**Machine-tending robot arm with gripper, for the rental fleet**

**Who and why**
- Small machine shops rent a robot for a few months to load and unload lathes and mills.
- Operators change often, collisions happen, and each unit moves between sites several times a year.

**What it is**
- A floor-standing six-axis robot arm with a gripper. The controller is a separate, existing cabinet.

**Goals**
- Payload: 20 kg at the tool flange, gripper included.
- Reach: 1730 mm from the swing axis to the wrist centre.
- Carries a raw blank and a finished part together, 2.5 kg each.
- Blanks vary by 20 mm in diameter, finished parts by 50 mm in width.
- Serves machines on three sides: at least 300° of swing.
- Speed: at least 150°/s at the three main joints, 300°/s at the wrist.

**Hard use**
- Running a main joint into its end of travel at full speed may cost only a cheap part.
- Work stays gripped if air or power fails.
- Wearing parts, wrist leads and fingers can be changed on site with hand tools. The gripper comes off as one unit.
- Coolant mist, oil and chips; 5 to 40 °C; two shifts.

**Must fit**
- Our steel skids, which come without holes: the robot must unscrew from them, with M16 screws on a 350 mm square.
- Base within 600 x 850 mm of floor, sockets included.
- Mass: 292 kg with gripper and everything down to the skid.
- Tool flange: ISO 9409-1-40-4-M6, for renters' own tools.
- Cabinet: 200 V servo supply, 24 V brakes, power connector size 24 B to EN 175301-801.
- Air: 6 bar, G3/8.
- Safety: ISO 10218-1.

**Business**
- 400 units a year.
- Works cost below €20,000, without cabinet.

## Design

**1. What loads the arm**

The worst holding case is the arm stretched level with 20 kg on the flange. The worst blow is a main joint reaching its end at full speed: about 1000 J on the swing (J1), 920 J on the shoulder (J2) and 250 J on the elbow (J3).

**2. Links that add up to 1730 mm**

The shoulder stands 150 mm ahead of the swing axis. The lower arm is 760 mm long. The wrist lies 795 mm forward of the elbow and 200 mm above it, so the reach is 150 + 760 + √(795² + 200²) = 1730 mm.

A spring or gas balancer would relieve the shoulder, but it adds mass and a wearing part. I leave it out and let a 3 kW motor carry the load.

**3. Two grippers square to each other**

One gripper would need two trips per part. Two side by side would both enter the machine. Mounted at 90°, one works while the other stays clear.

- Blanks: a three-jaw centric gripper, 12 mm a jaw, so 24 mm in diameter.
- Finished parts: a parallel gripper, 30 mm a jaw, so 60 mm in width.
- Grip: 2.5 kg accelerated at 20 m/s² against gravity needs 2.5 x 29.8 = 75 N. On oily steel (friction 0.15) three jaws of 1000 N hold 450 N, but two of 300 N hold only 90 N. Nitrile studs therefore face the parallel fingers.
- Both grippers have gripping springs, and the valves keep their position without current.

**4. Drives, axis by axis**

| Axis | Needed, N m | Motor through gearing, N m | Reducer rating, N m |
|---|---|---|---|
| J1 | acceleration only | 7.2 x 120.75 x 0.8 = 696 | 1176 |
| J2 | 1332 (estimate) | 14.3 x 125 x 0.8 = 1430 | 1600 |
| J3 | 566 (estimate) | 7.2 x 121 x 0.8 = 697 | 600 |
| J4, J5 | 20 x 9.81 x 0.4 = 78, plus about 10 for the yoke | 126, 115 | 118 |
| J6 | 20 x 9.81 x 0.1 = 20 | 71 | 39 |

The wrist figures take the load's centre 0.4 m from the wrist centre and 0.1 m beside the flange's axis.

J1 turns about 214 kg m² (2 x 1000 J / 3.05²). Its 2000 N m peak brings that to 175°/s in about 0.3 s.

J1 to J3 use cycloidal reducers with their own main bearings; the wrist uses strain wave sets. J4's set has no output bearing, so one 130 x 160 mm crossed roller bearing carries the forearm. Six axes share three motor sizes, which serves the cost aim. Every motor has a brake.

**5. A slim wrist**

A 600 W motor is 152 mm long. Laid across the wrist, it alone would be wider than the 111 mm head. Both wrist motors therefore lie lengthwise in the forearm and drive through belts, shafts and mitre gears. J6's drive crosses the J5 axis, so the controller must correct J6 whenever J5 tilts.

**6. Leads that twist instead of bend**

Leads looped round the outside of the base would snag. They run through J1's hollow reducer in a 52 mm bore, untied between two clips about 0.70 m apart: 170° / 0.70 m = 243° a metre, against a rating of 360°.

Through J4 four leads run straight between clips 515 mm apart. J4 is held to ±165°, so they twist 165° / 0.515 m = 320° a metre; ±185° would take them to 359°, with no margin. They end in plugs under a hood, so they can be changed without touching the rest of the harness.

**7. Ends of travel**

- **J1:** a steel dog meets a soft 30 mm pin in the base. The pin bends with at most 35 kN and is renewed; a through hole below it takes a drift, once the robot is lifted off its skid.
- **J2:** an 80 mm polyurethane buffer stops the backward stroke with about 63 kN. The front buffer takes only 300 J, but on a floor the arm can't reach it.
- **J3:** two 50 mm buffers sit back to back on a lug of the lower arm and stop with about 27 kN.
- **J4 to J6:** controller limits only.

**8. Materials and processes at 400 a year**

- **Housings: sand cast, then machined.** Metal moulds would not pay back, and weldments would need stress relief before the reducer seats are bored. The base is grey iron. The turret is ductile iron because its lug takes the blow of J2's stop. The castings beyond the shoulder are A356 aluminium, since their mass loads J2. Sand casting asks for at least 1.5° of draft, 3 to 5 mm of stock on most machined faces, and cores held at open ends.
- **Brackets: laser-cut sheet, bent once.** They need no press tools.
- **Shafts, bearing sleeves and the tool flange: turned.** Seal lands on steel shafts are hardened and ground.
- **J1's spur gears: hobbed last** in steel that is already tempered, so no heat treatment moves the teeth.
- **Gripper bracket:** aluminium plates with dowels. The fingers are acetal, which spares the work and is cheap to replace.
- **Long cut edges on castings and sheet:** broken by 0.5 mm with a hand tool, windows included, as each drawing asks. O-ring grooves stay as cut.

**9. Bought parts**

Motors, reducers, grippers, valves, bearings, mitre gears, pulleys, belts, seals, buffers, connectors, conduit, clips and fasteners.

**10. Assembly**

1. Screw the J1 reducer with its wheel under the turret; fit the J1 motor, then the J2 reducer and motor.
2. Press the stop pin and cable tube into the base, lower the turret on, and screw it from below.
3. Fit the turret's dog and buffers and the lower arm, then the elbow with its J3 and J4 drives; close the arm's two covers.
4. Fit the forearm hub and forearm.
5. Build the wrist on the bench, and slide it in while drawing its leads through J4.
6. Close the clips with J1 and J4 at zero, plug in, and fit the hood, connector plate and motor guard.
7. Fit the adapter and gripper, grease the joints, and zero the encoders at the marks.

**11. Service**

Fingers come off with two screws each; on the three-jaw gripper their pads come off first. The gripper lifts off its adapter after four radial screws and its conduit. The J4 belt is reached under the hood with the wrist in place. The yoke's belt lies under its own cover. The two motor belts in the wrist head need the wrist drawn out.

**12. Check against the brief**

- **Payload 20 kg:** to be tested. J2 has 7% in hand and J3 6%, on estimated masses. J1's reducer sees an estimated 3500 N m of tilt against an expected 3920, which its supplier must confirm.
- **Two parts of 2.5 kg:** to be tested; the gripper leaves an estimated 6 kg.
- **Reach:** met to the nearest millimetre, 1730 mm.
- **Variation of parts:** met, 24 mm against 20 and 60 mm against 50, which leaves 2 and 5 mm a jaw for opening.
- **Swing:** met, 2 x 170 = 340° against 300°.
- **Speed:** met. The slowest main joint can turn at 4000 / 125 = 32 rpm, or 192°/s, and is set to 175°/s, against 150. The slowest wrist joint reaches 6000 / (81 x 1.25) = 59 rpm, or 355°/s, against 300.
- **End-of-travel blow:** missed at the shoulder and the elbow. The rear buffer's 63 kN at 0.255 m can put up to 16 kN m on J1's bearing, about twice what it is expected to stand for a moment. A crush tube must replace this buffer, and a limit switch must cut the motor just before: over 50 mm, with the arm's weight pressing on, the tube then takes 920 / 0.05 + 1332 / 0.255 = 24 kN, or 6 kN m on that bearing. How evenly it folds has to be tried, and it may cost some backward swing. J1's pin spares the base, but up to 35 x 0.226 = 7.9 kN m reaches the shoulder and elbow bearings. Their suppliers must say whether they stand it; if not, the pin must be thinner and bend further. J3's stop puts up to 27 x 0.15 = 4.1 kN m through the forearm bearing, or 2 x 4.1 / 0.145 = 57 kN on its rollers, over twice its 23.3 kN load rating. J3's buffers must therefore yield further at less force; how far depends on that bearing's static rating. Both stops are still to be tested.
- **Grip without air or power:** to be tested.
- **Changes on site:** missed for J1's pin, since lifting the robot off its skid takes more than hand tools. The pin must draw out upward instead; which fit lets a bent one go has to be tried. The rest is to be tested.
- **Coolant, oil, temperature and duty:** to be tested. Lip seals, O-rings and sealant close the joints.
- **Skid, tool flange, cabinet and air connections:** met in size: four M16 screws on a 350 mm square, four M6 threads on a 40 mm circle, a size 24 B socket for 200 V and 24 V, and G3/8. Four tapped pads are welded to the skid. The cabinet's contact layout has still to be asked of the buyer.
- **Moves between sites:** to be tested. The four eye bolts sit low, so the pose in which the robot hangs upright has to be worked out.
- **Floor space:** met, about 500 x 730 mm with eye bolts and sockets, against 600 x 850.
- **Mass:** missed, about 336 kg against 292. The iron base and turret are the place to save. Both must be cast in A356, at a higher price: with an estimated 9 dm³ of iron in each, equal walls save 2 x 9 x (7.2 - 2.7) = 81 kg, which leaves 37 kg for thicker ones. Whether the stop pin, the lifting eyes and the turret's lug, now under 24 kN, still hold has to be worked out.
- **ISO 10218-1:** to be assessed.
- **Cost:** not costed, which must be done before release. Shared motor sizes, sand castings and bent sheet serve it.

Other weak spots:
- The gripper's conduit narrows J6 to ±270°, and to ±150° while J4 is beyond 90°.
- Some thick places in the turret and lower arm may hold shrinkage; the first castings must be sectioned.

The model that follows still has the polyurethane rear buffer, J3's stiff buffers, the iron base and turret and the pin that is driven out from below. No robot should go to a renter before the crush tube, its limit switch, J3's softer buffers and the two lighter castings are in. The pin's new fit comes with the new base.

design.py (build123d, millimetres) builds the pieces and their assembly, and ends with product, the parts list, where each made piece names the folder of its shop programs. Its other words: bodies: what moves as one, the first standing still; joins: how the copies of a body hold; joints: a tree, each at 0 in the pose drawn; couples: gears, screws, belts and cables; cables: drawn only; order: each copy with the way it comes from, and how far; show: about six seconds of the product at work; stands: false if it is held, hung or bolted down; mounted: what a wall, door or bench holds; yearly: how many are made in a year; spec: the ratings, loads, sizes and flows of such a product; drives: what moves each axis; tools: tool points with their payload; unit: two parts of one bought reducer or screw. Part 1 of 6:

FILE: design.py
"""Six-axis handling robot, 20 kg payload and 1730 mm reach, with a double gripper.

Each link has its own frame: x forward, y along the shoulder axis toward the lower arm, z up.
"""

import bisect
import functools
import itertools
import math
from collections import namedtuple

from build123d import *


WAYS = {"+X": (1, 0, 0), "-X": (-1, 0, 0), "+Y": (0, 1, 0), "-Y": (0, -1, 0), "+Z": (0, 0, 1), "-Z": (0, 0, -1)}
CENTRE = [(0, 0)]

# A pattern of holes in a face. kind: "drill", "sink" (countersunk), "ream" or "tap" (d is then the thread); sunk: depth of a counterbore; pitch: of a fine thread.
Holes = namedtuple("Holes", "plane points d depth kind sunk pitch", defaults=("drill", 0, None))
# A flat-bottomed round seat in a face, with a lead-in chamfer.
Seat = namedtuple("Seat", "plane d depth lead points", defaults=(0.5, CENTRE))
# The groove of an O-ring in a face; d is the ring's bore.
Groove = namedtuple("Groove", "plane d")
# A machined face of a casting: a rectangle, or without a height a circle.
Skim = namedtuple("Skim", "plane width height", defaults=(None,))
Motor = namedtuple("Motor", "frame flange pilot pilot_h pcd hole shaft shaft_l shoulder stator brake encoder plug plug_h")
Reducer = namedtuple("Reducer", "od flange pcd count screw body depth out out_d out_pcd out_count out_screw thread proud shaft")
# A sheet angle: its foot lies on z = 0 toward +y, its wall stands on y = 0. Holes are (diameter, points); wing widens the foot; window: width, height, middle.
Angle = namedtuple("Angle", "width foot height foot_holes wall_holes wall_threads wing window", defaults=((), (), None, None))
# phase: the angle of a groove of the first pulley; roller: where one presses on the back of the return run.
Belt = namedtuple("Belt", "teeth centres phase width roller", defaults=(None,))
HollowInput = namedtuple("HollowInput", "bore d end length pcd screw thread")
# A rubber-lined P-clip, DIN 3016. d: the bundle that it squeezes; offset: from its screw to that bundle.
Clip = namedtuple("Clip", "d width band liner screw offset")


def facing(way, x=0, y=0, z=0):
    """The plane through (x, y, z) that looks this way."""
    return Plane((x, y, z), x_dir=WAYS["+Y" if "X" in way else "+X"], z_dir=WAYS[way])


def polar(radius, angle):
    return radius * math.cos(math.radians(angle)), radius * math.sin(math.radians(angle))


def ring(pcd, count, start=0):
    return [polar(pcd / 2, start + 360 * k / count) for k in range(count)]


def grid(width, height):
    return [(sx * width / 2, sy * height / 2) for sx, sy in ((1, 1), (-1, 1), (-1, -1), (1, -1))]


def pair(pitch):
    return [(-pitch / 2, 0), (pitch / 2, 0)]


def case_ring(reducer):
    return ring(reducer.pcd, reducer.count, 180 / reducer.count)


def output_ring(reducer):
    return ring(reducer.out_pcd, reducer.out_count, 180 / reducer.out_count)


def motor_ring(motor):
    return ring(motor.pcd, 4, 45)


def floor_of(seat):
    return seat.plane.offset(-seat.depth)


def clip_axis(clip):
    """How far a clip holds its bundle above its seat."""
    return clip.d / 2 + clip.liner + clip.band


def output_dowel(reducer, plane):
    """The hole in a link for the pin that clocks it to its reducer's output."""
    d, length = LARGE_DOWEL if reducer.out_screw > 6 else SMALL_DOWEL
    return Holes(plane, ring(reducer.out_pcd, 1), d, length / 2 + 0.5, "ream")


def grease_port(plane, depth, sunk=0):
    """The fine thread of a screw plug, with the seat of its sealing ring."""
    return Holes(plane, CENTRE, GREASE_PLUG[0], depth, "tap", sunk, GREASE_PLUG[1])


def zero_mark(way, *point):
    """One of two dimples that lie in line across a joint at its zero. They give the motor's turn, and its encoder the place within that turn."""
    return Holes(facing(way, *point), CENTRE, 3, 2)


# ---- Standards
PITCH = {3: 0.5, 4: 0.7, 5: 0.8, 6: 1, 8: 1.25, 10: 1.5, 12: 1.75, 16: 2, 20: 2.5, 24: 3}
TAP_DRILL = {3: 2.5, 4: 3.3, 5: 4.2, 6: 5, 8: 6.8, 10: 8.5, 12: 10.2, 16: 14, 20: 17.5, 24: 21}
CLEAR = {3: 3.4, 4: 4.5, 5: 5.5, 6: 6.6, 8: 9, 10: 11, 12: 13.5, 16: 18}
COUNTERBORE = {4.3: 6.5, 4.5: 8, 5.5: 10, 6.6: 11, 8: 14, 9: 17}  # by hole; the last two take the heads of a grease plug and of a finger's sleeve
SUNK_HEAD = {8: 17.9}  # ISO 10642
SMALL_DOWEL, LARGE_DOWEL, DOWEL_SLIP = (4, 10), (8, 16), 0.05  # the sizes of ISO 2338; each is pressed into one piece and slips into the other
PAIR_SLIP = 0.1  # in a plate that goes over two round dowels at once
DIAMOND_LAND, DIAMOND_WAIST = 0.2, 0.8  # of a diamond pin's diameter
DIAMOND_PRESS = 0.02  # on its p6 shank, which must not turn in its hole
DIAMOND_PINS = ("J1 dowel", "Arm dowel", "J4 dowel", "Forearm dowel", "J5 dowel", "J6 dowel")  # each stands beside a close pilot, and only clocks
CAP_HEAD = {3: (5.5, 2.5), 4: (7, 3), 5: (8.5, 4), 6: (10, 5), 8: (13, 6), 10: (16, 8), 12: (18, 10), 16: (24, 14)}  # ISO 4762: head, key
SMALL_HEADS = {"Flange screw": (5.5, 2.5)}  # small-head cap screws: head, key
RUN_OUT = 3  # pitches drilled beyond a thread
DRILL_POINT = 140
DRAFT = 1.5
SLOPE = math.tan(math.radians(DRAFT))
STOCK, SKIM = 3, 7  # on the machined faces of castings, and how far above them the cutter clears
SLIP = 0.04  # off the diameter of a spigot
RELIEF = 0.1  # off the diameter of a pressed sleeve, ahead of its seat
HUB_SLIP, BEARING_PRESS = 0.02, 0.01
LEAD = 0.5  # chamfer on turned edges
END_FLOAT = 0.3  # between a floating bearing and its shoulder
UNIT_GAP = 0.1  # between the fixed and the moving part of a bought unit

# ---- Axes
PAD_T = 20  # the pads under the feet are welded to the skid, which is left out
SHOULDER_X, SHOULDER_Z = 150, 435
ARM_L = 760
ELBOW_Z = 200
FOREARM_L = 795
FLANGE_Z = 185
POSE = {"J1": 44, "J2": -35, "J3": -60, "J4": 13, "J5": 122, "J6": 32}  # from arm upright, forearm level, wrist straight
LIMITS = {"J1": (-170, 170), "J2": (-95, 155), "J3": (-78, 187), "J4": (-165, 165), "J5": (-135, 135), "J6": (-400, 400)}

# ---- Motors and reducers
LARGE_MOTOR = Motor(frame=180, flange=18, pilot=114.3, pilot_h=6, pcd=200, hole=13.5, shaft=35, shaft_l=65, shoulder=15,
                    stator=165, brake=55, encoder=48, plug=36, plug_h=30)
MEDIUM_MOTOR = Motor(frame=130, flange=12, pilot=110, pilot_h=6, pcd=145, hole=9, shaft=22, shaft_l=55, shoulder=15,
                     stator=120, brake=45, encoder=40, plug=28, plug_h=25)
SMALL_MOTOR = Motor(frame=60, flange=8, pilot=50, pilot_h=3, pcd=70, hole=5.5, shaft=14, shaft_l=30, shoulder=4,
                    stator=97, brake=32, encoder=23, plug=14, plug_h=8)
J1_REDUCER = Reducer(od=250, flange=20, pcd=230, count=12, screw=10, body=200, depth=30,
                     out=50, out_d=170, out_pcd=140, out_count=8, out_screw=12, thread=21, proud=8, shaft=100)
J2_REDUCER = Reducer(od=238, flange=22, pcd=218, count=16, screw=10, body=196, depth=40,
                     out=55, out_d=170, out_pcd=140, out_count=12, out_screw=12, thread=21, proud=8, shaft=36)
J3_REDUCER = Reducer(od=184, flange=18, pcd=168, count=16, screw=8, body=152, depth=30,
                     out=45, out_d=130, out_pcd=104, out_count=12, out_screw=10, thread=18, proud=8, shaft=26)
WAVE_32 = Reducer(od=147, flange=11, pcd=132, count=12, screw=5, body=115, depth=32.5,
                  out=25, out_d=97, out_pcd=72, out_count=12, out_screw=5, thread=7.5, proud=4, shaft=44)  # J5
J4_GEAR_SET = Reducer(od=142, flange=4, pcd=132, count=12, screw=5, body=80, depth=0,
                      out=42, out_d=110, out_pcd=100, out_count=12, out_screw=5, thread=14, proud=0, shaft=48)  # hat type, size 32, with no bearing of its own
WAVE_25 = Reducer(od=115, flange=9, pcd=102, count=12, screw=4, body=90, depth=27.5,
                  out=21, out_d=76, out_pcd=57, out_count=12, out_screw=4, thread=6, proud=4, shaft=35)  # J6
J1_INPUT = HollowInput(bore=66, d=110, end=36, length=85, pcd=86, screw=6, thread=12)
J4_INPUT = HollowInput(bore=36, d=51, end=39.5, length=106.5, pcd=44, screw=4, thread=7)
WAVE_32_INPUT = HollowInput(bore=36, d=54, end=39.5, length=65.5, pcd=45, screw=4, thread=4.5)
WAVE_25_INPUT = HollowInput(bore=29, d=42, end=33.5, length=55.5, pcd=35.5, screw=3, thread=4.5)
RATIO = {"J1": 36.75, "J2": 125, "J3": 121, "J4": 80, "J5": 80, "J6": 50}
KEYS = {35: (10, 8, 32), 22: (6, 6, 28), 14: (5, 5, 22), 12: (4, 4, 14)}  # DIN 6885 A, by shaft
KEY_SUNK = {35: 5, 22: 3.5, 14: 3, 12: 2.5}
SHAFT_SCREW, INPUT_GEAR_REACH = {35: 8, 22: 6}, 96
O_RING_CORD, O_GROOVE_DEPTH, O_GROOVE_W, O_GROOVE_AT = 2, 1.6, 2.7, 3
LARGE_FACE_RING, SMALL_FACE_RING = 110, 82  # bores of the O-rings on the reducers' output faces
WASHERS = {4: (4.3, 9, 0.8), 6: (6.4, 12, 1.6), 8: (8.4, 16, 1.6), 10: (10.5, 18, 1.6), 12: (13, 24, 2.5), 16: (17, 30, 3), 24: (25, 44, 4)}  # ISO 7089; M10: ISO 7092
BONDED_SEALS = {6: (6.7, 11, 1), 8: (8.7, 14, 1)}
TUBE_SEAL, J2_SEAL, J3_SEAL, J4_SEAL, J6_SEAL = (60, 80, 8), (50, 72, 8), (35, 52, 7), (150, 170, 8), (80, 90, 5)  # bore, outside, width
SPINDLE_SEAL, TRUNNION_SEAL, J4_REAR_SEAL, J4_FRONT_SEAL = (16, 24, 5), (72, 85, 7), (55, 72, 8), (45, 60, 7)
# DIN 3760, by shaft: off the radius and along the shaft, where it enters its seal
SEAL_LEADS = {16: (1, 2.5), 35: (1.6, 4), 45: (1.8, 4), 50: (2, 5), 55: (2, 4), 60: (2, 5), 72: (2, 3.5), 80: (2.2, 3), 150: (3.5, 7)}
GREASE_PLUG, PLUG_HEAD, PLUG_RING = (8, 1, 8), (12, 3), (8.2, 12, 1)  # DIN 908: thread, pitch, length; its collar; its copper ring, DIN 7603

# ---- Base
FOOT, FOOT_WAIST, FOOT_LOBE, FOOT_R, FOOT_T = 494, 450, 130, 42, 35
BASE_H, BASE_R, BASE_FOOT_R, BASE_WALL = 166, 200, 216, 9
DECK_TOP, DECK_T, DECK_BOSS_R = 122, (28, 17), 96  # the deck tapers from its boss to the drum
BOX_X, BOX_W, BOX_NECK, BOX_FLARE, BOX_H, BOX_WALL = -440, 400, 290, (-255, -300), 118, 7
BOX_WINDOW = (360, 80)
TURRET_Z = 170
# The turret's dog meets the sleeve on the stop pin 2 degrees beyond the range of J1. A blow at full speed, 1000 J, bends the soft pin by 30 degrees over
# 40 mm of the dog's way, with 35 kN at most, and the pin is renewed. It stands in a pillar under a trough across the connector box.
STOP_X, STOP_TOP, STOP_SLEEVE, SLEEVE_STRETCH = -226, 172, (25, 40, 25), 0.8
STOP_PIN_D, STOP_PRESS, STOP_LAND = 30, 0.04, 20  # it is pressed only on a land in the middle of its socket
TROUGH_X, TROUGH_Z, STOP_PILLAR = -252, 88, 76
BOLT_SQUARE, EYE_SQUARE = 350, 430
PAD = 150
EYE_BOLT = (24, 36, 50, 90, 50)  # DIN 580: thread, length, collar, ring outside and inside
EYE_TURNS = (45, 60, 45, 135)
BOLT_SPOTS = Seat(facing("+Z", z=FOOT_T), 36, 2, 0, grid(BOLT_SQUARE, BOLT_SQUARE))
EYE_SPOTS = Seat(BOLT_SPOTS.plane, 52, 2, 0, grid(EYE_SQUARE, EYE_SQUARE))
FOOT_BOLTS = Holes(floor_of(BOLT_SPOTS), BOLT_SPOTS.points, CLEAR[16], FOOT_T)
FOOT_EYES = Holes(floor_of(EYE_SPOTS), EYE_SPOTS.points, EYE_BOLT[0], FOOT_T + 5, "tap")
FOOT_DOWELS = Holes(BOLT_SPOTS.plane, [(x, -FOOT_WAIST / 2) for x, y in pair(300)], 12, FOOT_T + 2, "ream")  # locate the robot, and its mastering fixture
DECK_PILOT = Seat(facing("+Z", z=TURRET_Z - J1_REDUCER.out + 5), J1_REDUCER.out_d, 5)
DECK_GRIP = 30
DECK_UNDER = facing("-Z", z=TURRET_Z - J1_REDUCER.out - DECK_GRIP)
DECK_BORE = Seat(floor_of(DECK_PILOT), TUBE_SEAL[0], DECK_GRIP + 1)
DECK_BOLTS = Holes(floor_of(DECK_PILOT), output_ring(J1_REDUCER), CLEAR[12], DECK_GRIP + 1)
DECK_GROOVE = Groove(floor_of(DECK_PILOT), LARGE_FACE_RING)
DECK_DOWEL = output_dowel(J1_REDUCER, DECK_BOLTS.plane)
J1_DRAIN = Holes(DECK_UNDER, [(0, -46)], 8, DECK_GRIP + 3, "tap")  # old grease leaves under the reducer, by a tube to the connector plate
STOP_SPOT = Seat(facing("+Z", STOP_X, 0, TROUGH_Z + 8), STOP_PIN_D + 6, 9, 0)
STOP_SOCKET = Seat(floor_of(STOP_SPOT), STOP_PIN_D, 70, 1)
STOP_CORE = STOP_PIN_D - 2 * STOCK  # runs right through the pillar, and takes a drift
BASE_MARK = zero_mark("+Y", 0, BASE_R + 1, BASE_H - 8)
BOX_FACE = facing("-X", BOX_X, 0, BOX_H / 2)
BOX_SCREWS = Holes(BOX_FACE, grid(360, 98) + grid(76, 98), 5, 10, "tap")
BOX_SIDE = Plane(Pos(0, BOX_W / 2, -STOCK) * Rot(DRAFT - 90, 0, 0))
RATING_PLATE, RATING_PLATE_T, RATING_PLATE_AT = (62, 56), 1, BOX_SIDE.location * Pos(-400, -52)
RATING_SCREWS = Holes(Plane(RATING_PLATE_AT), grid(52, 46), 3, BOX_WALL + 1, "tap")
BASE_EARTH = Holes(BOX_SIDE, [(BOX_X + 9, -14)], 5, 9, "tap")
BASE_HOLES = [FOOT_BOLTS, FOOT_EYES, FOOT_DOWELS, DECK_BOLTS, DECK_DOWEL, J1_DRAIN, BOX_SCREWS, RATING_SCREWS, BASE_EARTH, BASE_MARK]
TUBE_BORE, TUBE_L, TUBE_PRESS, COLLAR = 52, 166, 0.096, (2, 4)
TUBE_MOUTH = (3, 5)  # its foot is flared for the harness: on the radius, and along
# The harness runs slantwise past the pillar, and sweeps up into the cable tube: that run's angle and height, the sweep's radius, and how far beyond the axis it ends
RUN_ANGLE, RUN_Z, SWEEP_R, SWEEP_PAST = 16, 19, 106, 4
RUN_BEND_R, RUN_STRAIGHT, RUN_CORNERS = 120, 29, [(-220, 45), (-135, RUN_Z)]  # on its way down from the clip

# ---- Connector plate and battery, in the plate's own x and y
PANEL, PANEL_T = (390, 112), 5
SOCKET, SOCKET_CUT, SOCKET_SCREWS = (140, 43, 29), (112, 35), grid(130, 32)  # size 24 B, EN 175301-801
MODULE_W = 14.6  # a contact module is given by its pin, columns and rows
MAIN_MODULES = [(6, 1, 2)] * 2 + [(3, 1, 4)] * 2 + [(2.5, 2, 4), (1.6, 3, 4)]  # J2 at 70 A, J1 and J3 at 40 A, the wrist at 16 A and on a spare of 40, the brakes
TURRET_MODULES = [(8, 1, 1), (1.6, 3, 4), (1, 3, 8), (1.6, 3, 4), (2.5, 2, 4), (3, 1, 4)]  # air, the tool's lines, the encoders, the brakes, the wrist, J3
TURRET_PLUG, PLUG_WALL = (120, 43, 70), 3
POWER_AT, SIGNAL_AT, USER_AT, AIR_AT, DRAIN_AT, HATCH_AT = (-106, -18), (-96, 22), (-134, 22), (-14, -22), (-14, 20), (95, 0)
SOCKET_FLANGE, SOCKET_BACK = 4, 16
SIGNAL_D, USER_D, DRAIN_D, BULKHEAD_THREAD, LOCK_NUT_T = 25, 20, 14, 12, 5
AIR_D, AIR_PITCH = 16.662, 1.337  # G3/8, ISO 228
HATCH, HATCH_T, HATCH_CUT, HATCH_SCREWS = (170, 82), 3, (142, 66), grid(156, 60)
BOARD, BOARD_T, BOARD_AT, BOARD_SCREWS, STANDOFF_H = (88, 56), 1.6, (-22, 0), grid(80, 48), 8
BOARD_PLUGS = [(34, 10), (34, -10), (-36, 0)]  # battery, spare for changing it, encoders
# Earth lugs lie on serrated washers, on lands that are masked from the paint
EARTH_AT, BOND_AT, EARTH_LUG, EARTH_WASHER = (-166, 24), (150, -49), (5.3, 10, 1), (5.3, 10, 0.6)
STANDOFF_THREAD = Holes(Plane.XY.offset(STANDOFF_H), CENTRE, 3, 6, "tap")
BATTERY, BATTERY_AT, BATTERY_SCREWS = (32, 44, 18), (48, 0), [(0, -27), (0, 27)]

# ---- Turret
DISC_TOP, DISC_WALL, DISC_HUB_R = 240, 8, 127
UPRIGHT_R, UPRIGHT_Y, UPRIGHT_FOOT, UPRIGHT_WEB = 190, (42, 125), (205, -148), 11
FOOT_POCKET = [(-133, 244), (70, 244), (70, 400), (-22, 482)]  # x, z
TOE_POCKET = [(84, 246, 6), (196, 246, 8), (250, 296), (84, 296)]  # on the side of the arm
BOSS_Y, BOSS_W, BOSS_CORNER, BOSS_ROOM = -15, 200, 45, 178
GUARD_Z = SHOULDER_Z + 107
RIB_T = 10
WING, WING_X, WING_Z = (70, 285), 20, (208, 232)  # the lug on the turret's rim: width, reach
DISH_AT, DISH_D, DISH_DEPTH = (112, -102), 76, 12
BLOCK_AT, BLOCK = (158, -108), (26, 48, 14)
CREST_R, CREST_T = 34, 18
# The spur pair is hobbed last, in steel that comes hardened and tempered, so no quench moves its teeth: 470 MPa on the flanks at the drive's peak
J1_MODULE, J1_PINION_TEETH, J1_WHEEL_TEETH, J1_FACE, J1_BACKLASH = 2, 28, 92, 20, 0.12  # each gear takes half the backlash
J1_CENTRES, J1_MOTOR_ANGLE = J1_MODULE * (J1_PINION_TEETH + J1_WHEEL_TEETH) / 2, 240
J1_MOTOR_AT = polar(J1_CENTRES, J1_MOTOR_ANGLE)
PINION_L, PINION_HUB, PINION_ROOM, PINION_WASHER = 41, 40, 72, (6.4, 28, 3)
PINION_FLOOR, PINION_WELL = 196, (26, 5)  # the well clears the head of the pinion's screw
GEAR_ROOF = 231
J1_MOTOR_FACE = Plane(Pos(*J1_MOTOR_AT, 262) * Rot(0, 0, J1_MOTOR_ANGLE))
J1_MOTOR_SEAT = Seat(J1_MOTOR_FACE, MEDIUM_MOTOR.pilot, 7)
J1_MOTOR_SCREWS = Holes(J1_MOTOR_FACE, motor_ring(MEDIUM_MOTOR), 8, 16, "tap")
J1_SEAT = Seat(facing("-Z", z=TURRET_Z), J1_REDUCER.body, J1_REDUCER.depth + 1)
J1_CASE_SCREWS = Holes(J1_SEAT.plane, case_ring(J1_REDUCER), 10, 18, "tap")
TUBE_SEAL_SEAT = Seat(facing("-Z", z=GEAR_ROOF), TUBE_SEAL[1], 11)
J2_MOTOR_FACE = facing("-Y", SHOULDER_X, BOSS_Y, SHOULDER_Z)
J2_MOTOR_SEAT = Seat(J2_MOTOR_FACE, LARGE_MOTOR.pilot, 16)
J2_SEAL_SEAT = Seat(floor_of(J2_MOTOR_SEAT), *J2_SEAL[1:])
J2_MOTOR_SCREWS = Holes(J2_MOTOR_FACE, motor_ring(LARGE_MOTOR), 12, 21, "tap")
MOTOR_WALL = 29  # from a motor's face to the grease room
J2_SEAT = Seat(facing("+Y", SHOULDER_X, 103, SHOULDER_Z), J2_REDUCER.body, J2_REDUCER.depth + 1)
J2_CASE_SCREWS = Holes(J2_SEAT.plane, case_ring(J2_REDUCER), 10, 21, "tap")
J2_HUB_R = 122
GUARD_SCREWS = Holes(facing("+Z", SHOULDER_X - 38, 8, GUARD_Z), [(-22, 0), (0, 0), (22, 0)], 6, 12, "tap")
POST_HOLE = Holes(facing("+Z", -160, -62, DISC_TOP + 6), CENTRE, 8, 14, "tap")
SOCKET_BRACKET_SCREWS = Holes(facing("+Z", -150, 6, DISC_TOP + 6), [(0, -18), (0, 18)], 6, 10, "tap")
OUTRIGGER_SCREWS = Holes(facing("+Z", -166, 66, DISC_TOP + 30), [(0, -11), (0, 11)], 8, 14, "tap")
TURRET_DOG_SCREWS = Holes(facing("+X", BASE_R + 12, 0, 205), pair(22), 10, 25, "tap")
LEAD_BRACKET_SCREWS = Holes(facing("+Z", -46, 12, DISC_TOP + 18), [(0, -8), (0, 8)], 5, 9, "tap")
BUFFER = (50, 40, 10, 20)  # diameter, height, thread, stud; it takes 300 J at half its height
REAR_BUFFER = (80, 70, 12, 24)  # takes 1300 J; the stretched and loaded arm brings 920 J, and stops in 30 mm with 63 kN
LUG_RIB = (24, 174)  # under the disc, from its hub to the lug of that buffer: thickness, and its lower edge
# Ribs under the disc feed the freezing iron: the wing from the hub, the rear pads from the outrigger's, block and dish from the dog's
FEED_RIB, FEED_ARC = (20, 216), 52  # thickness and lower edge; how far the last one runs round the skirt
REAR_RIB = [(holes.plane.origin.X, holes.plane.origin.Y - past) for holes, past in ((POST_HOLE, 10), (SOCKET_BRACKET_SCREWS, 0), (OUTRIGGER_SCREWS, 0))]
OVERRUN = 2  # degrees from the end of an axis's range to its stop
# The buffers of J2, rear and front: size, angle, where each meets the lower arm, and how its face leans there. On a floor the arm cannot reach the front one.
BUFFER_FACES = [(REAR_BUFFER, LIMITS["J2"][0] - OVERRUN, (-87, 186, 255), 178), (BUFFER, LIMITS["J2"][1] + OVERRUN, (91, 198, 196), 10)]
BUFFER_HOLES = [Holes(Plane(Pos(SHOULDER_X, 0, SHOULDER_Z) * Rot(0, turn, 0) * Pos(*touch) * Rot(0, -90 - lean, 0) * Pos(0, 0, -size[1]) * Rot(-DRAFT, 0, 0)),
                      CENTRE, size[2], size[3] + 3, "tap") for size, turn, touch, lean in BUFFER_FACES]
ARM_RELIEF, ARM_RELIEF_Y = [(108, 243), (143, 160), (180, 160), (180, 243)], 136  # the disc's rim gives way to the arm on its front buffer
# Grease enters each reducer on its motor's side, and leaves on the side of its output
J1_GREASE = Holes(LEAD_BRACKET_SCREWS.plane, [(-26, 0)], 6, 30, "tap")
J2_GREASE = Holes(facing("+X", SHOULDER_X + BOSS_W / 2, 24, SHOULDER_Z - 50), CENTRE, 6, 12, "tap")
J2_GREASE_WAY = J2_GREASE._replace(d=TAP_DRILL[6], depth=34, kind="drill")
BOSS_THREADS = Holes(facing("+X", SHOULDER_X + BOSS_W / 2, 7, SHOULDER_Z - 10), [(0, -10), (0, 10)], 5, 10, "tap")  # for the user's cable clamp
BOSS_PAD, BOSS_PAD_ANGLE = (12, 4, 36), 30  # on the boss's upper corner: width, height, length
TURRET_MARKS = [zero_mark("+Y", 0, BASE_R, TURRET_Z + 8), zero_mark("+Z", SHOULDER_X, UPRIGHT_Y[1] - 12, SHOULDER_Z + UPRIGHT_R - 1.5)]
DOG_T, DOG_W, DOG_H, DOG_TONGUE = 20, 44, 44, (28, 16, 30)  # the tongue: width at its root and its tip, length
DOG_SLOT, DOG_SUNK, DOG_CHEEK = DOG_W + 0.2, 12, (20, 52)  # the dog is let into its pad, whose cheeks take the blow
GUARD_X, GUARD_Y = 24, (-302, 22)
GUARD_FIXINGS = [(holes.plane.origin.X + x, holes.plane.origin.Y + y) for holes in (GUARD_SCREWS, POST_HOLE) for x, y in holes.points]
GUARD = Angle(240, GUARD_Y[1] - GUARD_Y[0], 60, [(CLEAR[6], [(GUARD_X - x, y - GUARD_Y[0]) for x, y in GUARD_FIXINGS])], wing=(126, 34))
POST_D, POST_L, STUD_L = 16, GUARD_Z - POST_HOLE.plane.origin.Z, 24
POST_THREADS = [Holes(facing("-Z"), CENTRE, 8, 15, "tap"), Holes(facing("+Z", z=POST_L), CENTRE, 6, 12, "tap")]
POST_PIN_HOLE = Holes(facing("+X", POST_D / 2, 0, POST_L - 35), CENTRE, 5, POST_D + 1)  # takes a tommy bar
BRACKET_T, BEND_R, WINDOW_R = 5, 8, 2
BRACKET_HEEL = 24  # from an angle's wall to the screws in its foot
GLAND_D, GLAND_L = 40, 30
CONDUIT_D, CLAMP_PITCH, CLAMP, CLAMP_EAR = 35, 54, (68, 34, 46), 20
SOCKET_Z = 90  # the upper harness plugs into a socket that stands on the turret
SOCKET_BRACKET = Angle(62, 36, SOCKET_Z + 76, [(CLEAR[6], [(y, BRACKET_HEEL) for x, y in SOCKET_BRACKET_SCREWS.points])],
                       wall_threads=[(4, [(y, SOCKET_Z + x) for x, y in SOCKET_SCREWS])], window=(*SOCKET_CUT[::-1], SOCKET_Z))
OUTRIGGER_REACH, OUTRIGGER_ASIDE, OUTRIGGER_DROP, CONDUIT_DIVE = 176, 16, 46, 55  # its clamp sends the conduit down, under the lower arm's backward stroke
OUTRIGGER = Angle(76, OUTRIGGER_REACH + 11, OUTRIGGER_DROP + 34, [(CLEAR[8], [(y - OUTRIGGER_ASIDE, OUTRIGGER_REACH) for x, y in OUTRIGGER_SCREWS.points])],
                  wall_threads=[(5, [(x, OUTRIGGER_DROP + z) for x, z in ring(CLAMP_PITCH, 2, CONDUIT_DIVE - 90)])])
# The harness twists between two rubber-lined clips that squeeze it, one behind the base's sockets and one on the axis, close under the motor guard
HARNESS_CLIP, LEAD_SPACER = Clip(32, 15, 1, 1.8, 6, 25), (6.4, 12, 8)  # the spacer keeps the twisting leads off the tall bracket
HARNESS_AT, HARNESS_SCREWS, CLIP_THREADS = (-33, 20), pair(16), [(0, 140), (8, 220)]
HARNESS_BRACKET, LEAD_BRACKET = (Angle(32, 36, z + 12, [(CLEAR[5], [(x, BRACKET_HEEL) for x, y in HARNESS_SCREWS])], wall_threads=[(HARNESS_CLIP.screw, [(across, z)])])
                                 for across, z in CLIP_THREADS)

# ---- Lower arm
ARM_Y, ARM_PARTING, ARM_WALL = 140, 165, 8
ARM_HUB_R, ARM_TIP_R, ARM_DEPTH, ARM_BLENDS, ARM_EDGE = 175, 96, (190, 136), (150, 200), 14
ARM_CREST = [(-200, 300), (135, 300, 200), (290, 274, 900), (650, 242, 300), (900, 242)]  # the outer face: z, y, blend
ARM_HEAD_R, ARM_HEAD_Y = 125, (115, 190)
ARM_GRIP = 18
ARM_ROOT_R = 190  # the inner wall thickens from here to the shoulder's bolting pad
ARM_STRIKE = (75, 165, 290)  # the side walls are thicker where the buffers meet them: the room's half depth, from and to
STRIKE_RIB = (16, 36)  # runs across the rear wall, behind its buffer: thickness and height
# The stop of J3: a solid lug on the arm's inner face carries two buffers back to back. The loaded forearm brings 250 J, and stops in 18 mm with 27 kN
ELBOW_STOP_R, ELBOW_STOP_Y, ARM_LUG, ARM_LUG_RIB = 150, 112, (52, 54), 16  # lever; the lug's thickness and width; the rib that backs it inside
ARM_FEED_RIB = 30  # inside, it feeds that lug from the elbow's bolting pad as the metal freezes
ELBOW_BUFFER_HOLES = [Holes(Plane(Pos(side * ARM_LUG[0] / 2, ELBOW_STOP_Y, ARM_L - ELBOW_STOP_R) * Rot(0, 0, -side * DRAFT) * facing(way).location),
                            CENTRE, BUFFER[2], BUFFER[3] + 3, "tap") for way, side in (("+X", 1), ("-X", -1))]
SHOULDER_RECESS = Seat(facing("-Y", 0, ARM_Y - 1, 0), J2_REDUCER.body + 4, 13, 0)
SHOULDER_PILOT = Seat(floor_of(SHOULDER_RECESS), J2_REDUCER.out_d, 6)
SHOULDER_BOLTS = Holes(floor_of(SHOULDER_PILOT), output_ring(J2_REDUCER), CLEAR[12], ARM_GRIP + 4)
ELBOW_RECESS = Seat(facing("-Y", 0, ARM_HEAD_Y[0] - 1, ARM_L), J3_REDUCER.body + 4, 8, 0)
ELBOW_PILOT = Seat(floor_of(ELBOW_RECESS), J3_REDUCER.out_d, 6)
ELBOW_BOLTS = Holes(floor_of(ELBOW_PILOT), output_ring(J3_REDUCER), CLEAR[10], ARM_GRIP + 4)
SHOULDER_GROOVE, ELBOW_GROOVE = Groove(SHOULDER_BOLTS.plane, LARGE_FACE_RING), Groove(ELBOW_BOLTS.plane, SMALL_FACE_RING)
SHOULDER_MOUTH, ELBOW_MOUTH, MOUTH_RIM, COVER_T = 176, 128, 15, 3
ARM_DOWELS = [output_dowel(J2_REDUCER, SHOULDER_BOLTS.plane), output_dowel(J3_REDUCER, ELBOW_BOLTS.plane)]
ARM_DRAINS = [grease_port(bolts.plane, ARM_WALL + STOCK + 2) for bolts in (SHOULDER_BOLTS, ELBOW_BOLTS)]  # under the covers
ARM_DRAIN_SPOTS = [Seat((-port.plane).offset(ARM_WALL + STOCK), 30, STOCK, 0) for port in ARM_DRAINS]
ARM_MARKS = [zero_mark("-Y", 0, ARM_Y, UPRIGHT_R + 6), zero_mark("-Y", 13 - ARM_HEAD_R, ARM_HEAD_Y[0], ARM_L)]
SHOULDER_COVER_SCREWS = Holes(facing("+Y", 0, ARM_CREST[0][1] + 2, 0), ring(SHOULDER_MOUTH + MOUTH_RIM, 6), 5, 11, "tap")
ELBOW_COVER_SCREWS = Holes(facing("+Y", 0, ARM_CREST[-1][1] + 2, ARM_L), ring(ELBOW_MOUTH + MOUTH_RIM, 6), 5, 11, "tap")
ARM_CLAMP_SCREWS = [Holes(facing("+Y", 0, y, z), pair(CLAMP_PITCH), 5, 13, "tap") for y, z in ((302, 205), (264, 530))]
ARM_DOG_ANGLE, ARM_DOG, ARM_DOG_T = 65, (44, 48), 10  # trips a limit switch, which is an option
ARM_DOG_SCREWS = Holes(Plane(Rot(0, ARM_DOG_ANGLE, 0) * facing("+X", ARM_HUB_R + 3, ARM_PARTING + 3).location), grid(22, 22), 6, 12, "tap")

# ---- Elbow housing
DRUM_R, DRUM_Y = 102, (-40, 83)
BARREL_R, BARREL_X, LOBE_R, BARREL_WALL = 92, (72, 187), 62, 14
MOUTH_R, MOUTH_FLARE = 98, (140, 164)  # the barrel widens round the forearm's bearing
NECK_W, NECK = 72, [(10, 96), (78, 102), (78, 150), (182, 150), (182, 70), (80, -52)]
NECK_ROOM = [(30, 80), (89, 92), (89, 170), (117, 170), (117, 112), (170, 112), (170, 72), (80, -35)]  # the harness runs through it to the belt case
J4_BELT, J4_MOTOR_TEETH, J4_INPUT_TEETH, J4_CENTRES = 312, 48, 60, 74.78
J3_MOTOR_FACE = facing("-Y", y=DRUM_Y[0])
J3_MOTOR_SEAT = Seat(J3_MOTOR_FACE, MEDIUM_MOTOR.pilot, 16)
J3_SEAL_SEAT = Seat(floor_of(J3_MOTOR_SEAT), *J3_SEAL[1:])
J3_MOTOR_SCREWS = Holes(J3_MOTOR_FACE, motor_ring(MEDIUM_MOTOR), 8, 16, "tap")
J3_SEAT = Seat(facing("+Y", y=DRUM_Y[1]), J3_REDUCER.body, J3_REDUCER.depth + 1)
J3_CASE_SCREWS = Holes(J3_SEAT.plane, case_ring(J3_REDUCER), 8, 20, "tap")
J3_GREASE = Holes(facing("-X", -DRUM_R - 3), CENTRE, 6, 20, "tap")
ELBOW_MARK = zero_mark("-X", 1.5 - DRUM_R, DRUM_Y[1] - 8)
# The conduit post leads the harness past the lower arm's head into the neck; every plug of the harness passes its bore
HOSE_POST_AT, HOSE_POST_FLANGE, HOSE_POST_D, HOSE_POST_L = (133.5, 95), (76, 8), 48, 117
HOSE_POST_THREAD, GLAND_PITCH = 16, 1.5
HOSE_POST_SEAT = Seat(facing("+Y", HOSE_POST_AT[0], DRUM_Y[1], HOSE_POST_AT[1]), GLAND_D + 2 * STOCK, 6)
HOSE_POST_SCREWS = Holes(HOSE_POST_SEAT.plane, ring(63, 4, 45), 6, 15, "tap")
STOP_HORN, STOP_HORN_Y = (46, 54), ARM_Y - 3.5  # a solid horn on each side of the post meets a buffer of J3: thickness and width, and where it ends
STOP_WEB = (64, 78)  # ties the horns and the post's boss to the drum: width, and where it ends
ENTRY, ENTRY_BORE = (70, 50, 10), 22  # a split plate, so the plugs pass the hole behind it
ENTRY_SCREWS = Holes(facing("-Y", 122, -NECK_W / 2, 74), pair(56), 4, 12, "tap")
VALVE_BRACKET_SCREWS = Holes(J3_MOTOR_FACE, [(82, -24), (82, 24)], 6, 15, "tap")
J4_BEARING = (130, 160, 15)  # crossed rollers: the only bearing of the forearm. The flexspline takes up what the sizes and the run-out leave
J4_NIP = 0.1  # its outer ring stands so far out of its seat, so the steel seal ring clamps it and then lands on the housing
J4_BEARING_SEAT = Seat(facing("+X", BARREL_X[1], 0, ELBOW_Z), J4_BEARING[1] + SLIP, J4_BEARING[2] - J4_NIP)
SEAL_RING_T = 16
SEAL_RING_SCREWS = Holes(J4_BEARING_SEAT.plane, ring(183, 12, 15), 5, 16, "tap")
SEAL_RING_MARK = zero_mark("+Z", 0, MOUTH_R - 6.5, SEAL_RING_T)
J4_RECESS = Seat(floor_of(J4_BEARING_SEAT), 152, 29 + J4_NIP, 0)
J4_SEAT = Seat(floor_of(J4_RECESS), J4_GEAR_SET.od, 3)
J4_FACE = floor_of(J4_SEAT)
J4_CASE_SCREWS = Holes(J4_FACE, case_ring(J4_GEAR_SET), 5, 14, "tap")
J4_WEB = 20
FLEXSPLINE_WALL, FLEXSPLINE_RIM = 1, 9
J4_REAR_BEARING, J4_FRONT_BEARING = (55, 72, 9), (45, 58, 7)  # 61811 and 61809 carry the wave generator between a shoulder in the web and one in the hub
J4_REAR_SEAT = Seat(J4_FACE, J4_REAR_BEARING[1] - BEARING_PRESS, J4_REAR_BEARING[2])
J4_WEB_BORE = Seat(floor_of(J4_REAR_SEAT), J4_REAR_BEARING[1] - 5, J4_WEB - J4_REAR_BEARING[2] - J4_REAR_SEAL[2] + 1, 0)
J4_REAR_SEAL_SEAT = Seat(facing("-X", J4_FACE.origin.X - J4_WEB, 0, ELBOW_Z), *J4_REAR_SEAL[1:])
BARREL_BACK = facing("-X", BARREL_X[0], 0, ELBOW_Z)
HOOD_SCREWS = Holes(BARREL_BACK, [polar(BARREL_R - 7, a) for a in (-112, -36, 36, 112)] + [(-J4_CENTRES - 42, s * 35) for s in (1, -1)], 5, 13, "tap")
PLATE_T, PLATE_MOTOR_HOLE = 8, 52  # the motor slides on its screws to tighten the belt
ELBOW_PLATE_SCREWS = Holes(BARREL_BACK, [polar(BARREL_R - 7, a) for a in (-68, 0, 68)] + [(7 - LOBE_R - J4_CENTRES, 0)], 5, 14, "tap")
ELBOW_PLATE_DOWELS = Holes(BARREL_BACK, [polar(BARREL_R - 7, a) for a in (-93, 93)], SMALL_DOWEL[0], SMALL_DOWEL[1] / 2 + 0.5, "ream")
PLATE_WINDOW, PLATE_WINDOWS_AT = (56, 38), [(-8, -46), (-8, 46)]  # the belt is guided on and tried through them, and the leads pass the lower one
HOOD_L, HOOD_FLANGE, HOOD_WALL, HOOD_EDGE, HOOD_DRAFT = 170, 7, 5, 16, 3
HOOD_RELIEF = 9.5  # the hood clears the heads of the plate's screws, and holds no lead
GUIDE_D, GUIDE_BORE, GUIDE_L, GUIDE_PRESS = 33, 28, 146, 0.08
GUIDE_SEAT = Seat(Plane.XY.offset(PLATE_T), GUIDE_D, PLATE_T + 0.5)
# Under the hood the four leads of J5 and J6 plug into a panel. Their plugs pass the cable guide, so the J4 belt is changed with the wrist in place
PLUG_PANEL_R, PLUG_PANEL_W, PLUG_PANEL_T, PLUG_ANGLES, PANEL_POST_ANGLES = 50, 26, 3, (90, 60, 30, 0), (-28, -56)
WRIST_SOCKETS_AT, PANEL_POSTS_AT = ([polar(PLUG_PANEL_R, turn) for turn in turns] for turns in (PLUG_ANGLES, PANEL_POST_ANGLES))
PANEL_POST = (8, 80, 7)  # across flats, height, stud
PANEL_POST_THREAD = Holes(Plane.XY.offset(PANEL_POST[1]), CENTRE, 5, 10, "tap")
WRIST_SOCKET, WRIST_SOCKET_PITCH, WRIST_PLUG = (14, 8, 16), 1, (18, 36, 3.5)  # thread, bore, length; diameter, length, thread
# Those leads twist straight along J4 between two clips on its axis. The rear one sits on a bracket under the panel's screws
WRIST_CLIP, WRIST_CLIP_Z = Clip(13, 9, 0.6, 1.2, 4, 15), 53
CLIP_BRACKET_TURN = sum(PANEL_POST_ANGLES) / 2 - 90
CLIP_BRACKET_SCREWS = [(x, y - clip_axis(WRIST_CLIP)) for x, y in (polar(PLUG_PANEL_R, turn - CLIP_BRACKET_TURN) for turn in PANEL_POST_ANGLES)]
CLIP_BRACKET = Angle(42, 49, WRIST_CLIP_Z + 7, [(CLEAR[PANEL_POST_THREAD.d], CLIP_BRACKET_SCREWS)], wall_threads=[(WRIST_CLIP.screw, [(WRIST_CLIP.offset, WRIST_CLIP_Z)])])
HUB_T, HUB_BORE, HUB_SPIGOT, PILOT_DEPTH = 28, 54, (88, 4), 3
HUB_JOURNAL = J4_RECESS.depth + J4_SEAT.depth - J4_GEAR_SET.out  # where the bearing starts on the hub
HUB_RELIEF, HUB_SEAL_Z = (90, 2), 14  # clears the flexspline's rim; the floor of the front seal
HUB_SHOULDER = 2  # between the front bearing and its seal: takes the wave generator's thrust toward the wrist
HUB_BEARING_Z = HUB_SEAL_Z - HUB_SHOULDER - END_FLOAT - J4_FRONT_BEARING[2]
CLAMP_RING = (111, 138, 5)
CLAMP_RING_SCREWS = Holes(facing("-Z", z=HUB_JOURNAL + 0.2), ring(120, 12), 4, 9, "tap")
VALVE, VALVE_COIL, VALVE_AT, VALVE_SCREWS = (70, 28, 20), 44, [(10, 130), (10, 178)], pair(30)
COIL_W, COILS_AT = 13, [(0, -7.5), (0, 7.5)]
DRESS_D, DRESS_BOX, DRESS_BOX_AT, DRESS_BOX_SCREWS = 28, (50, 84, 30), (-68, 180), [(0, -34), (0, 34)]
DRESS_PORTS, DRESS_PORT_X, VALVE_PORTS, FITTING_H, SUPPLY_PORT_H, TUBE_D = (-24, -8, 8, 24), 14, (0, 27), 14, 5, 8
DRESS_OUTLET, DRESS_SOCKET = (-8.5, 0), (-14, 27)
VALVE_DROP = 55  # the bracket's middle lies so far below the elbow axis
VALVE_BRACKET = Angle(190, 37, 225, [(CLEAR[6], [(VALVE_DROP + z, BRACKET_HEEL) for x, z in VALVE_BRACKET_SCREWS.points])],
                      wall_threads=[(4, [(u + x, v + y) for u, v in VALVE_AT for x, y in VALVE_SCREWS]
                                     + [(DRESS_BOX_AT[0] + x, DRESS_BOX_AT[1] + y) for x, y in DRESS_BOX_SCREWS])])

# ---- Forearm and wrist head, from the wrist centre
FOREARM_X = (J4_FACE.origin.X + J4_GEAR_SET.out + HUB_T - FOREARM_L, -183)
FLANGE_T, FLANGE_STOCK, REAR_FLANGE_R, REAR_FLANGE_FLAT, WRIST_FLANGE = 12, 4.5, 80, 74, (140, 152, 30)
HUB_LAND, HUB_LAND_R = facing("+X", FOREARM_X[0] + FLANGE_T), 57
WRIST_LAND, WRIST_LAND_Y = facing("-X", FOREARM_X[1] - FLANGE_T), 53
# Sections: x, width, height, corner radius
FOREARM_ROWS = [(-580, 106, 106, 49), (-525, 98, 100, 45), (-470, 96, 108, 41), (-400, 98, 129, 36), (-330, 100, 144, 32), (-260, 100, 146, 32), (-190, 100, 146, 32)]
FOREARM_ROOM = [(-630, 66, 66, 31), (-580, 74, 74, 35), (-525, 85, 87, 39), (-470, 84, 96, 35), (-400, 86, 117, 30),
                (-330, 88, 132, 26), (-260, 88, 134, 26), (-190, 88, 134, 26), (-140, 88, 134, 26)]
HEAD_ROWS = [(-170, 100, 144, 32), (-146, 100, 110, 29), (-122, 100, 68, 22), (-98, 100, 50, 18), (-74, 100, 45, 16), (-50, 100, 44, 16), (-26, 100, 44, 16)]

HEAD_ROOM = [(-230, 88, 128, 26), (-168, 88, 124, 26), (-148, 88, 98, 22), (-124, 86, 54, 16), (-113, 86, 42, 14)]
HUB_PCD = 134
HUB_SCREWS = [polar(HUB_PCD / 2, side + turn) for side in (0, 180) for turn in (-30, -10, 10, 30)]  # beside the forearm's flat sides, where a driver passes
HUB_THREADS = Holes(Plane.XY.offset(HUB_T), HUB_SCREWS, 8, 15, "tap")
HUB_BOLTS = Holes(Plane.XY.offset(HUB_T + HUB_SPIGOT[1]), output_ring(J4_GEAR_SET), CLEAR[5], HUB_T + 5, sunk=11)
HUB_DOWELS = [output_dowel(J4_GEAR_SET, facing("-Z")), Holes(HUB_THREADS.plane, ring(HUB_PCD, 1, -90), LARGE_DOWEL[0], LARGE_DOWEL[1] / 2 + 0.5, "ream")]
FOREARM_PILOT = Seat(facing("-X", FOREARM_X[0]), HUB_SPIGOT[0], HUB_SPIGOT[1] + 1)
FOREARM_BOLTS = Holes(FOREARM_PILOT.plane, HUB_SCREWS, CLEAR[8], FLANGE_T + 5)
FOREARM_CLOCK = Holes(FOREARM_PILOT.plane, ring(HUB_PCD, 1, 90), LARGE_DOWEL[0] + DOWEL_SLIP, FLANGE_T + 2, "ream")
FOREARM_MARK = zero_mark("+Z", FOREARM_X[0] + FLANGE_T / 2, 0, REAR_FLANGE_FLAT)
DRESS_GUIDE_SCREWS = Holes(Plane((-300, -54, 0), x_dir=WAYS["+Z"], z_dir=WAYS["-Y"]), pair(CLAMP_PITCH), 5, 13, "tap")
WRIST_SCREWS, WRIST_DOWELS, DOWEL = grid(120, 90) + grid(120, 34), pair(120), (6, 24)
WRIST_BOLTS = Holes(facing("+X", FOREARM_X[1]), WRIST_SCREWS, CLEAR[6], FLANGE_T + 5)
FOREARM_DOWELS = Holes(WRIST_BOLTS.plane, WRIST_DOWELS, DOWEL[0] + 0.1, FLANGE_T + 5)
HEAD_BACK = facing("-X", FOREARM_X[1] + PLATE_T)
HEAD_SCREWS = Holes(HEAD_BACK, WRIST_SCREWS, 6, FLANGE_T + 3, "tap")
HEAD_DOWELS = Holes(HEAD_BACK, WRIST_DOWELS, DOWEL[0], FLANGE_T + 3, "ream")
WRIST_PLATE_SCREWS = Holes(HEAD_BACK, grid(120, 62), 4, FLANGE_T + 3, "tap")
FOREARM_RELIEFS = Holes(WRIST_BOLTS.plane, WRIST_PLATE_SCREWS.points, 8, 5)  # for the heads of those screws
# The front clip of the wrist's leads stands close behind both motors, on a bar that runs beside them from their plate
CLIP_BAR, CLIP_BAR_AT, CLIP_BAR_Z, WRIST_SPACER = (8, 25, 167), (37, -21.5), 160, (4.3, 8, 25)
CLIP_BAR_SCREWS = Holes(facing("-Z"), [(0, -6.5), (0, 6.5)], 4, 11, "tap")
CLIP_BAR_THREAD = Holes(facing("-X", -CLIP_BAR[0] / 2, -CLIP_BAR_AT[1] - WRIST_CLIP.offset, CLIP_BAR_Z), CENTRE, WRIST_CLIP.screw, CLIP_BAR[0] + 2, "tap")
HEAD_SIDE, WINDOW_CAP = HEAD_ROWS[0][1] / 2, (25, 4)
BELT_WINDOWS = [Seat(facing(way, -147, side * HEAD_SIDE, side * 16), WINDOW_CAP[0], 11, 0) for way, side in (("-Y", -1), ("+Y", 1))]  # to guide and try the belts
HEAD_Y, HEAD_R, HEAD_DRUM_R, HEAD_CONE = (-53, 58), 52, 85, (-33, -25)
HEAD_GRIP, LOAD_RING = 7, (62, 81, 2)  # a steel ring spreads the load of the screw heads on the casting
J5_PILOT = Seat(facing("-Y", y=HEAD_Y[0]), WAVE_32.out_d, PILOT_DEPTH)
J5_BOLTS = Holes(floor_of(J5_PILOT), output_ring(WAVE_32), CLEAR[5], HEAD_GRIP + 4)
J5_GROOVE = Groove(J5_BOLTS.plane, SMALL_FACE_RING)
J5_DOWEL = output_dowel(WAVE_32, J5_BOLTS.plane)._replace(depth=HEAD_GRIP + 4)
HEAD_PORT, GEAR_ROOM = 50, 82
YOKE_BEARING = (65, 85, 10)  # 61813; the reducer's screws go straight in through its seat
YOKE_BEARING_PRESS = 0.04  # its outer ring stays tight when the light alloy is warm
HEAD_BEARING_SEAT = Seat(facing("+Y", y=HEAD_Y[1]), YOKE_BEARING[1] - YOKE_BEARING_PRESS, 21)  # the bearing lies on its floor, the seal flush with its mouth
J5_SPOT = Seat(floor_of(HEAD_BEARING_SEAT), GEAR_ROOM, HEAD_Y[1] - HEAD_BEARING_SEAT.depth - HEAD_Y[0] - PILOT_DEPTH - HEAD_GRIP, 0)
SHAFT_Y, QUILL_D, QUILL_BORE, QUILL_COLLAR = 19, 34, 22, 37
QUILL_SPOTS = Seat(facing("-X", -116), 39, 6, 0, pair(2 * SHAFT_Y))
QUILL_BORES = Seat(floor_of(QUILL_SPOTS), QUILL_D, 80, 0.5, pair(2 * SHAFT_Y))
QUILL_LOCK, QUILL_DOG, QUILL_LOCK_X = (6, 16), (4, 3), 96  # the dog point of this set screw stands in a reamed hole of the quill, and keeps its collar home
QUILL_LOCKS = [Holes(facing(way, -QUILL_LOCK_X, side * HEAD_SIDE), CENTRE, QUILL_LOCK[0], 18, "tap") for way, side in (("-Y", -1), ("+Y", 1))]
QUILL_DOG_HOLE = Holes(facing("+X", QUILL_D / 2, 0, QUILL_LOCK_X), CENTRE, QUILL_DOG[0], QUILL_DOG[1] + 0.5, "ream")
HEAD_GREASE = [grease_port(plane, 14, sunk=4) for plane in (facing("+X", HEAD_R, -12), facing("-Z", 0, 28, -HEAD_R))]  # in and out; the yoke passes over the sunk heads
HEAD_MARK = zero_mark("+Z", 0, HEAD_Y[0] + 5, HEAD_DRUM_R)

# ---- Wrist drive
SHAFT_D, SHAFT_SHOULDER = 12, SPINDLE_SEAL[0]
BEARING, SHIM = (12, 28, 8), (12, 16, 1)  # 6001, with two rubber seals
MITRE_MODULE, MITRE_TEETH, MITRE_BACK, MITRE_FACE, MITRE_SCREW_Z, MITRE_BACKLASH = 1.5, 20, 30, 6, 24.5, 0.08
HUB_WALL, SET_SCREW = 6, (4, 4)  # every hub is keyed, and its set screw bears on the key
MITRE_KEY_Z, PULLEY_KEY_Z = 21, 8
BELT_PITCH, BELT_W, BELT_BACK, BELT_LAND, BELT_TOOTH = 3, 9, 0.8, 0.38, (0.4, 0.9, 1.1)  # 3MGT; half tip, half root, height
PULLEY_TEETH, PULLEY_HUB_L, PULLEY_RIM, PULLEY_PLAY, PULLEY_GROOVE = 30, 8, 1.25, 1.5, (1.6, 2.2, 1.3)
WRIST_BELT, WRIST_BELT_W, WRIST_TEETH, WRIST_MOTOR_TEETH, WRIST_CENTRES = 165, 15, 32, 28, 37.45
YOKE_BELT, CROSS_Z = 258, 82.5
ROLLER, ROLLER_AT = (12, 24, 10), (28, -17)  # 3901; it tightens the yoke's belt as its eccentric post is turned
ECCENTRIC, ROLLER_POST_D, ROLLER_POST_H = 2, 16, 10.5
ROLLER_POST_HOLES = [Holes(facing("+Z", ECCENTRIC, 0, ROLLER_POST_H + ROLLER[2]), CENTRE, CLEAR[5], ROLLER_POST_H + ROLLER[2] + 1),
                     Holes(facing("-X", -ROLLER_POST_D / 2, 0, 7), CENTRE, 3, 5)]  # for its screw, and for a hook spanner
WRIST_MOTOR_Z = math.sqrt(WRIST_CENTRES**2 - SHAFT_Y**2)
QUILL_START, SHAFT_START = MITRE_BACK + SHIM[2], 12  # from the apex of the mitre pair
SPINDLE_SEAL_Z, SEAL_LAND = QUILL_START + BEARING[2] + 3, 8.5  # a lip seal behind the first bearing keeps the grease from the belts; its land is hardened and ground
DRIVE_SPAN, CROSS_SPAN = 112, 44  # over both bearings
IDLER_SPAN = CROSS_SPAN - SHAFT_Y
ROLLER_THREAD = Holes(Plane.XY.offset(QUILL_START + IDLER_SPAN), [(ROLLER_AT[1], ECCENTRIC - ROLLER_AT[0])], 5, 12, "tap")
PLUG_FLANGE = 4
J4_DRIVE = Belt((J4_INPUT_TEETH, J4_MOTOR_TEETH), J4_CENTRES, 0, BELT_W)
WRIST_DRIVE = Belt((WRIST_TEETH, WRIST_MOTOR_TEETH), WRIST_CENTRES, math.degrees(math.acos(-SHAFT_Y / WRIST_CENTRES)), WRIST_BELT_W)
MITRE_TURN = 180 / MITRE_TEETH  # brings a tooth to the mate's gap
YOKE_DRIVE = Belt((PULLEY_TEETH, PULLEY_TEETH), CROSS_Z, MITRE_TURN + POSE["J5"] - 180, BELT_W, ROLLER_AT)

# ---- Yoke
RING_R, RING_Y = 92, (-79, -55)
SIDE_R, SIDE_Y = 61, (HEAD_Y[1] + 2, 84)
BRIDGE_W, BRIDGE_Z, NOSE_R = 88, (112, 150), 60
CROSS_R, CROSS_END = 27, -24
J5_UNIT_Y = HEAD_Y[0] + PILOT_DEPTH - WAVE_32.out
CAP_SPIGOT = J5_UNIT_Y - RING_Y[0]
J5_RECESS = Seat(facing("-Y", y=RING_Y[0]), WAVE_32.od + 1, CAP_SPIGOT + WAVE_32.flange, 0)
J5_SEAT = Seat(floor_of(J5_RECESS), WAVE_32.body, 10)
J5_CASE_SCREWS = Holes(J5_SEAT.plane, case_ring(WAVE_32), 5, 11, "tap")
CAP_SCREWS = Holes(J5_RECESS.plane, ring(164, 16), 5, 12, "tap")
SIDE_FACE = facing("+Y", y=SIDE_Y[1])
POCKET_DEPTH, QUILL_FLANGE_T = 16, 7
TRUNNION_D, TRUNNION_FLANGE, TRUNNION_ROOM, CROSS_FLANGE = 86, 103, 48, 56
TRUNNION_POCKET = Seat(SIDE_FACE, TRUNNION_FLANGE + 1, POCKET_DEPTH, 0)
CROSS_POCKET = Seat(facing("+Y", 0, SIDE_Y[1], CROSS_Z), CROSS_FLANGE + 1, POCKET_DEPTH, 0)
TRUNNION_BORE = Seat(floor_of(TRUNNION_POCKET), TRUNNION_D, 15)
CROSS_BORE = Seat(floor_of(CROSS_POCKET), QUILL_D, 62)
TRUNNION_SCREWS = Holes(TRUNNION_BORE.plane, ring(95, 6, 30), 4, 10, "tap")
TRUNNION_KEY_HOLE = Holes(Plane(Rot(0, 0, YOKE_DRIVE.phase - 90) * facing("+X", YOKE_BEARING[0] / 2, 0, MITRE_SCREW_Z).location), CENTRE, 5, 10)  # to the gear's set screw
CROSS_SCREWS = Holes(CROSS_BORE.plane, ring(46, 4, 45), 4, 11, "tap")
BELT_COVER_SCREWS = Holes(SIDE_FACE, [(s * x, -z) for x, z in ((34, -45), (54, 48), (48, 130)) for s in (1, -1)], 4, 9, "tap")
BELT_COVER_T, BELT_COVER_H, BELT_COVER_R, BELT_COVER_WALL = 5, 24, 42, 5
J6_SEAT = Seat(facing("+Z", z=BRIDGE_Z[1]), WAVE_25.body, WAVE_25.depth + 1)
J6_INPUT_ROOM = Seat(floor_of(J6_SEAT), 46, 15, 0)
J6_GEAR_ROOM = Seat(floor_of(J6_INPUT_ROOM), 37, 42, 0)
J6_CASE_SCREWS = Holes(J6_SEAT.plane, case_ring(WAVE_25), 4, 11, "tap")
YOKE_GREASE = [grease_port(facing(way, side * CROSS_R, 24, CROSS_Z), 13, sunk=2) for way, side in (("+X", 1), ("-X", -1))]  # in and out, beside the gear's hub
YOKE_MARK, NOSE_MARK = zero_mark("-X", -RING_R, RING_Y[1] - 6), zero_mark("+X", NOSE_R, 0, 8)
CAP_STEPS, CAP_ROOM = [(88, 20), (80, 37), (42, 53)], (60, 49)  # radius and height of each step
CAP_NOTCHES = Seat(Plane.XY.offset(CAP_STEPS[1][1]), 11, 18, 0, CAP_SCREWS.points)
CAP_BOLTS = Holes(floor_of(CAP_NOTCHES), CAP_SCREWS.points, CLEAR[5], 16)
CAP_RELIEFS = Holes(facing("-Z", z=0.5), case_ring(WAVE_32), 10, 5.5)  # for the heads of the reducer's own screws
J5_INPUT_END = WAVE_32_INPUT.end - J5_UNIT_Y - SHAFT_Y  # from the apex of its mitre pair
NOSE_H, NOSE_SKIRT = 17, 8.5
NOSE_BOLTS = Holes(Plane.XY.offset(NOSE_H), case_ring(WAVE_25), CLEAR[4], NOSE_H + 1, sunk=9)

# ---- Tool flange, ISO 9409-1-40-4-M6
TOOL_FLANGE_T, TOOL_PILOT, TOOL_PCD = FLANGE_Z - BRIDGE_Z[1] - WAVE_25.out, (50, 6), 40
TOOL_RECESS = (25, 5)
TOOL_SCREWS = Holes(Plane.XY, ring(TOOL_PCD, 4, 45), 6, TOOL_FLANGE_T + 2, "tap")
TOOL_DOWEL = Holes(Plane.XY, ring(TOOL_PCD, 1), 6, 7, "ream")
FLANGE_BOLTS = Holes(Plane.XY, output_ring(WAVE_25), 4.3, TOOL_FLANGE_T + 1, sunk=10.5)  # the small heads lie under the shoulder, and clear of the pilot
J6_DOWEL, FLANGE_MARK = output_dowel(WAVE_25, facing("-Z", z=-TOOL_FLANGE_T)), zero_mark("+Z", 35, 0, -TOOL_PILOT[1])

# ---- Double gripper, from the flange
TOOL_POST_D, TOOL_POST_BORE, TOOL_POST_H = 90, 64, 120
ADAPTER_T, ADAPTER_H = 10, 34  # the adapter stays on the flange, and the whole gripper lifts off its spigot
ADAPTER_BOLTS = Holes(Plane.XY.offset(ADAPTER_H), TOOL_SCREWS.points, CLEAR[6], ADAPTER_H + 1, sunk=ADAPTER_H - ADAPTER_T)
